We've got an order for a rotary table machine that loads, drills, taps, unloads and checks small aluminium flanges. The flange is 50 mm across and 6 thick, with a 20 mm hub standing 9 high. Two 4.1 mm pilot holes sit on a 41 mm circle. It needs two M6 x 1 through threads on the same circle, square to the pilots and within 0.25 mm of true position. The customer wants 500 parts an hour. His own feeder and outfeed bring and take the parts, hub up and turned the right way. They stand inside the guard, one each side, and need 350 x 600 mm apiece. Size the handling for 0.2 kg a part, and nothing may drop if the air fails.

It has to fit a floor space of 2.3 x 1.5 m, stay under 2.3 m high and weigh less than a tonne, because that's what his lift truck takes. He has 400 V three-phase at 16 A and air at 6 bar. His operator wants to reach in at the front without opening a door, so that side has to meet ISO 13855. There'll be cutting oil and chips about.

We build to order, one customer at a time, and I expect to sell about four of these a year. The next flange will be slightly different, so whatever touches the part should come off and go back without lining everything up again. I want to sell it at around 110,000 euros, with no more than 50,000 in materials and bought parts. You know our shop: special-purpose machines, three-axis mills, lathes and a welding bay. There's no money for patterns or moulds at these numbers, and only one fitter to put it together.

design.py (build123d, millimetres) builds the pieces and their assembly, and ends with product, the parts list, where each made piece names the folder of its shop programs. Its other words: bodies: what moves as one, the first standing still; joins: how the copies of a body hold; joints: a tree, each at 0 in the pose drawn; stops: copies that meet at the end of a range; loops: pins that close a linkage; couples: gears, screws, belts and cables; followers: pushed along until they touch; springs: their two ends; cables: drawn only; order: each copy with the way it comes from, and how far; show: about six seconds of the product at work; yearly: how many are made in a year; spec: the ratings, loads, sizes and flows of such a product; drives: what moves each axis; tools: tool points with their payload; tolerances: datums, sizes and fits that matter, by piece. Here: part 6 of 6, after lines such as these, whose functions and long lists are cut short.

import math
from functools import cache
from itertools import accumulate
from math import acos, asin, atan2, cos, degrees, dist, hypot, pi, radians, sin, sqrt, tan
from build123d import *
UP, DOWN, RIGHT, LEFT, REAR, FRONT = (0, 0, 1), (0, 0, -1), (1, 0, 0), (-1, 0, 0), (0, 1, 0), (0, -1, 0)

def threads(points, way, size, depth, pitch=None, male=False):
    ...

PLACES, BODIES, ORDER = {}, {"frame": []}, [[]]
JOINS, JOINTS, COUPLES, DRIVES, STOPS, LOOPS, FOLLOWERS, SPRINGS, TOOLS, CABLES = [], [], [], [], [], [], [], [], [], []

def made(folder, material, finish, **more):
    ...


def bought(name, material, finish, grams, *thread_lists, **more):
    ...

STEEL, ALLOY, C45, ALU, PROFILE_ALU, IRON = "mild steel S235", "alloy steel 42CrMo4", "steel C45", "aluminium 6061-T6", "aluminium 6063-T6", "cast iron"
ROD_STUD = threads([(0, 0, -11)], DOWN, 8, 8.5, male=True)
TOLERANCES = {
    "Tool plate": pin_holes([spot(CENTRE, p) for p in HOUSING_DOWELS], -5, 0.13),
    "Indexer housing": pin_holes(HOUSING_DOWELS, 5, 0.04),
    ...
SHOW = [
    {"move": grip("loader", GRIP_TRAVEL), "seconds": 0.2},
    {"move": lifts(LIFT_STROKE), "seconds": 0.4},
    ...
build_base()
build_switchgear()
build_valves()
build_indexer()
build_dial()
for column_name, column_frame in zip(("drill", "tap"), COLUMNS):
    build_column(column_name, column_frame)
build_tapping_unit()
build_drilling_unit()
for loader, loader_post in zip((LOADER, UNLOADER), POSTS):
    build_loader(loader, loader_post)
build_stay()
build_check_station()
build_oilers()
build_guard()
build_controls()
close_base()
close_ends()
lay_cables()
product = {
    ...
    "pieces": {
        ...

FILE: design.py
        "Index motor breaker": bought("motor circuit breaker 400 V, 0.63 to 1 A, rail clip", "PA6 V0", "light grey plastic", 280),
        "Tap motor breaker": bought("motor circuit breaker 400 V, 1.6 to 2.5 A, rail clip", "PA6 V0", "light grey plastic", 280),
        "Drill motor breaker": bought("motor circuit breaker 400 V, 2.5 to 4 A, rail clip", "PA6 V0", "light grey plastic", 280),
        "Line breaker": bought("circuit breaker 400 V, three poles, C 10 A, rail clip", "PA6 V0", "light grey plastic", 360),
        "Contactor": bought("contactor 400 V 9 A, coil 24 V, rail clip", "PA6 V0", "light grey plastic", 290),
        "Inverter": bought("frequency inverter 400 V 0.37 kW with safe torque off and a safe 24 V brake output, rail clip", "PC-ABS V0", "dark grey plastic", 900),
        "Valve terminal": bought("valve terminal, 24 V: one 5/3 and two 3/2 solenoid valves, three supply outlets, blank places", "aluminium", "aluminium", 1800),
        "Air service unit": bought("air filter and regulator G1/4, 6 bar, with automatic drain, 24 V dump valve and pressure switch", "aluminium", "dark grey paint", 900),
        "Main switch handle": bought("main switch handle, lockable, 22 mm central fixing", "PA6", "#d8282c plastic", 50, threads([(0, 0, 0)], UP, 22, 16, 1, True)),
        "Main switch": bought("main switch 400 V 16 A, three poles", "PA6 V0", "black plastic", 150, threads([(0, 0, 0)], UP, 22, 15, 1)),
        "Inlet gland": bought("cable gland M20 x 1.5 with strain relief", "PA6", "grey plastic", 12, threads([(0, 0, 0)], UP, 20, 9, 1.5, True)),
        "Gland nut": bought("gland lock nut M20 x 1.5", "PA6", "grey plastic", 2, threads([(0, 0, 0)], UP, 20, 6, 1.5)),
        "Earth nut": bought("serrated flange nut M5, DIN 6923", "steel", "zinc steel", 1.8, threads([(0, 0, 0)], DOWN, 5, 5)),
        "Nozzle post": made("nozzle_post", C45, "steel", threads=ROD_STUD),
        "Spray block": bought("oil spray block with four copper nozzle tubes", "aluminium", "aluminium", 90),
        "Screw M8x30": {"bought": "ISO4762 M8x30"},
        "Countersunk screw M8x35": {"bought": "ISO10642 M8x35"},
        "Button screw M4x6": {"bought": "ISO7380 M4x6"},
        "Button screw M4x8": {"bought": "ISO7380 M4x8"},
        "Screw M6x12": {"bought": "ISO4762 M6x12"},
        "Button screw M6x25, thread lock": {"bought": "ISO7380 M6x25"},
        "Button screw M6x12, thread lock": {"bought": "ISO7380 M6x12"},
        "Screw M5x16": {"bought": "ISO4762 M5x16"},
        "Screw M5x25": {"bought": "ISO4762 M5x25"},
        "Screw M5x16, thread lock": {"bought": "ISO4762 M5x16"},
        "Screw M6x35, thread lock": {"bought": "ISO4762 M6x35"},
        "Button screw M6x16, thread lock": {"bought": "ISO7380 M6x16"},
        "Screw M5x10": {"bought": "ISO4762 M5x10"},
        "Screw M5x60": {"bought": "ISO4762 M5x60"},
        "Screw M3x10": {"bought": "ISO4762 M3x10"},
        "Screw M4x12": {"bought": "ISO4762 M4x12"},
        "Screw M5x12": {"bought": "ISO4762 M5x12"},
        "Screw M8x25": {"bought": "ISO4762 M8x25"},
        "Dowel 4x12": {"bought": "ISO2338 4x12"},
        "Screw M10x40": {"bought": "ISO4762 M10x40"},
        "Screw M6x16": {"bought": "ISO4762 M6x16"},
        "Screw M6x25, thread lock": {"bought": "ISO4762 M6x25"},
        "Dowel 5x20": {"bought": "ISO2338 5x20"},
        "Button screw M4x10": {"bought": "ISO7380 M4x10"},
        "Screw M8x100": {"bought": "ISO4762 M8x100"},
        "Screw M6x35": {"bought": "ISO4762 M6x35"},
        "Screw M6x16, thread lock": {"bought": "ISO4762 M6x16"},
        "Screw M6x20": {"bought": "ISO4762 M6x20"},
        "Screw M8x40": {"bought": "ISO4762 M8x40"},
        "Screw M8x35": {"bought": "ISO4762 M8x35"},
        "Screw M6x25": {"bought": "ISO4762 M6x25"},
        "Screw M5x20": {"bought": "ISO4762 M5x20"},
        "Screw M3x12, thread lock": {"bought": "ISO4762 M3x12"},
        "Screw M4x8": {"bought": "ISO4762 M4x8"},
        "Screw M4x20": {"bought": "ISO4762 M4x20"},
        "Screw M4x10": {"bought": "ISO4762 M4x10"},
        "Screw M4x16": {"bought": "ISO4762 M4x16"},
        "Dowel 6x45": {"bought": "ISO2338 6x45"},
        "Screw M5x12, thread lock": {"bought": "ISO4762 M5x12"},
        "Button screw M8x20": {"bought": "ISO7380 M8x20"},
        "Set screw M5x8": {"bought": "ISO4026 M5x8"},
        "Set screw M4x4": {"bought": "ISO4026 M4x4"},
        "Screw M6x40": {"bought": "ISO4762 M6x40"},
        "Button screw M6x10": {"bought": "ISO7380 M6x10"},
    },
    "bodies": BODIES,
    "joins": JOINS,
    "joints": JOINTS,
    "stops": STOPS,
    "loops": LOOPS,
    "couples": COUPLES,
    "followers": FOLLOWERS,
    "springs": SPRINGS,
    "drives": DRIVES,
    "tools": TOOLS,
    # 400 V three-phase, 16 A: inlet gland, main switch, terminal row, 10 A line breaker, then a breaker for each motor, all in the cabinet.
    #   Index motor 0.6 A: inverter with safe torque off and brake output, 7 x 1.5 mm2.
    #   Behind two safety contactors: drill motor 3.3 A, contactor and brake rectifier; tap motor 1.9 A, reversing pair and brake rectifier;
    #   7 x 1.5 mm2 up each column. Each cable carries the earth. The frame, the cabinet's lid and the indexer have earth wires of their own.
    # 24 V, 5 A from the power supply: PLC, both safety relays, index brake, door locks, valves, display and sensors.
    #   PLC inputs: dwell switch (through the belt way); drill and tap stroke switches (down the columns); traverse, lift,
    #   gripper and part sensors (cable chains, distributor boxes, down the posts); nest sensors (valve box); buttons; air pressure.
    #   PLC outputs: inverter, three motor contactors, door locks and eleven valves (drill feed, two traverses, three lifts, two gripper pairs, blow-off, two dosers).
    #   The emergency stop and the three door switches lie in both channels of the safety relay. It opens the safety contactors, takes the
    #   inverter's torque off, drops all three brakes and dumps the air; check valves then hold the drill quill and the lifts, closed centres
    #   the traverses, and springs the grippers. The doors unlock once the spindles stand.
    #   The curtain relay stops the same drives and centres the valves, and resets itself. A press of the start button behind the curtain
    #   is kept for 3 s, and the cycle starts when the field is clear.
    #   The lead nut's switch (NO output) and the tap's two overtravel switches (NC outputs) lie in series (junction box, down the column) and hold
    #   the coupling relay in. Its contact lies in series with the safety contactors' coils. While the black button is held, its second contact
    #   bridges that one (operator box's cable), and the PLC lets the tap only back off; the stop button and the doors are not bridged.
    # Air, 6 bar: inlet, air service unit, valve terminal, tubes up the drill column and the three posts.
    "cables": CABLES,
    "tolerances": TOLERANCES,
    "order": ORDER[0],
    "show": SHOW,
    "spec": {"grams": 820000, "volts": 400, "watts": 2600},
}
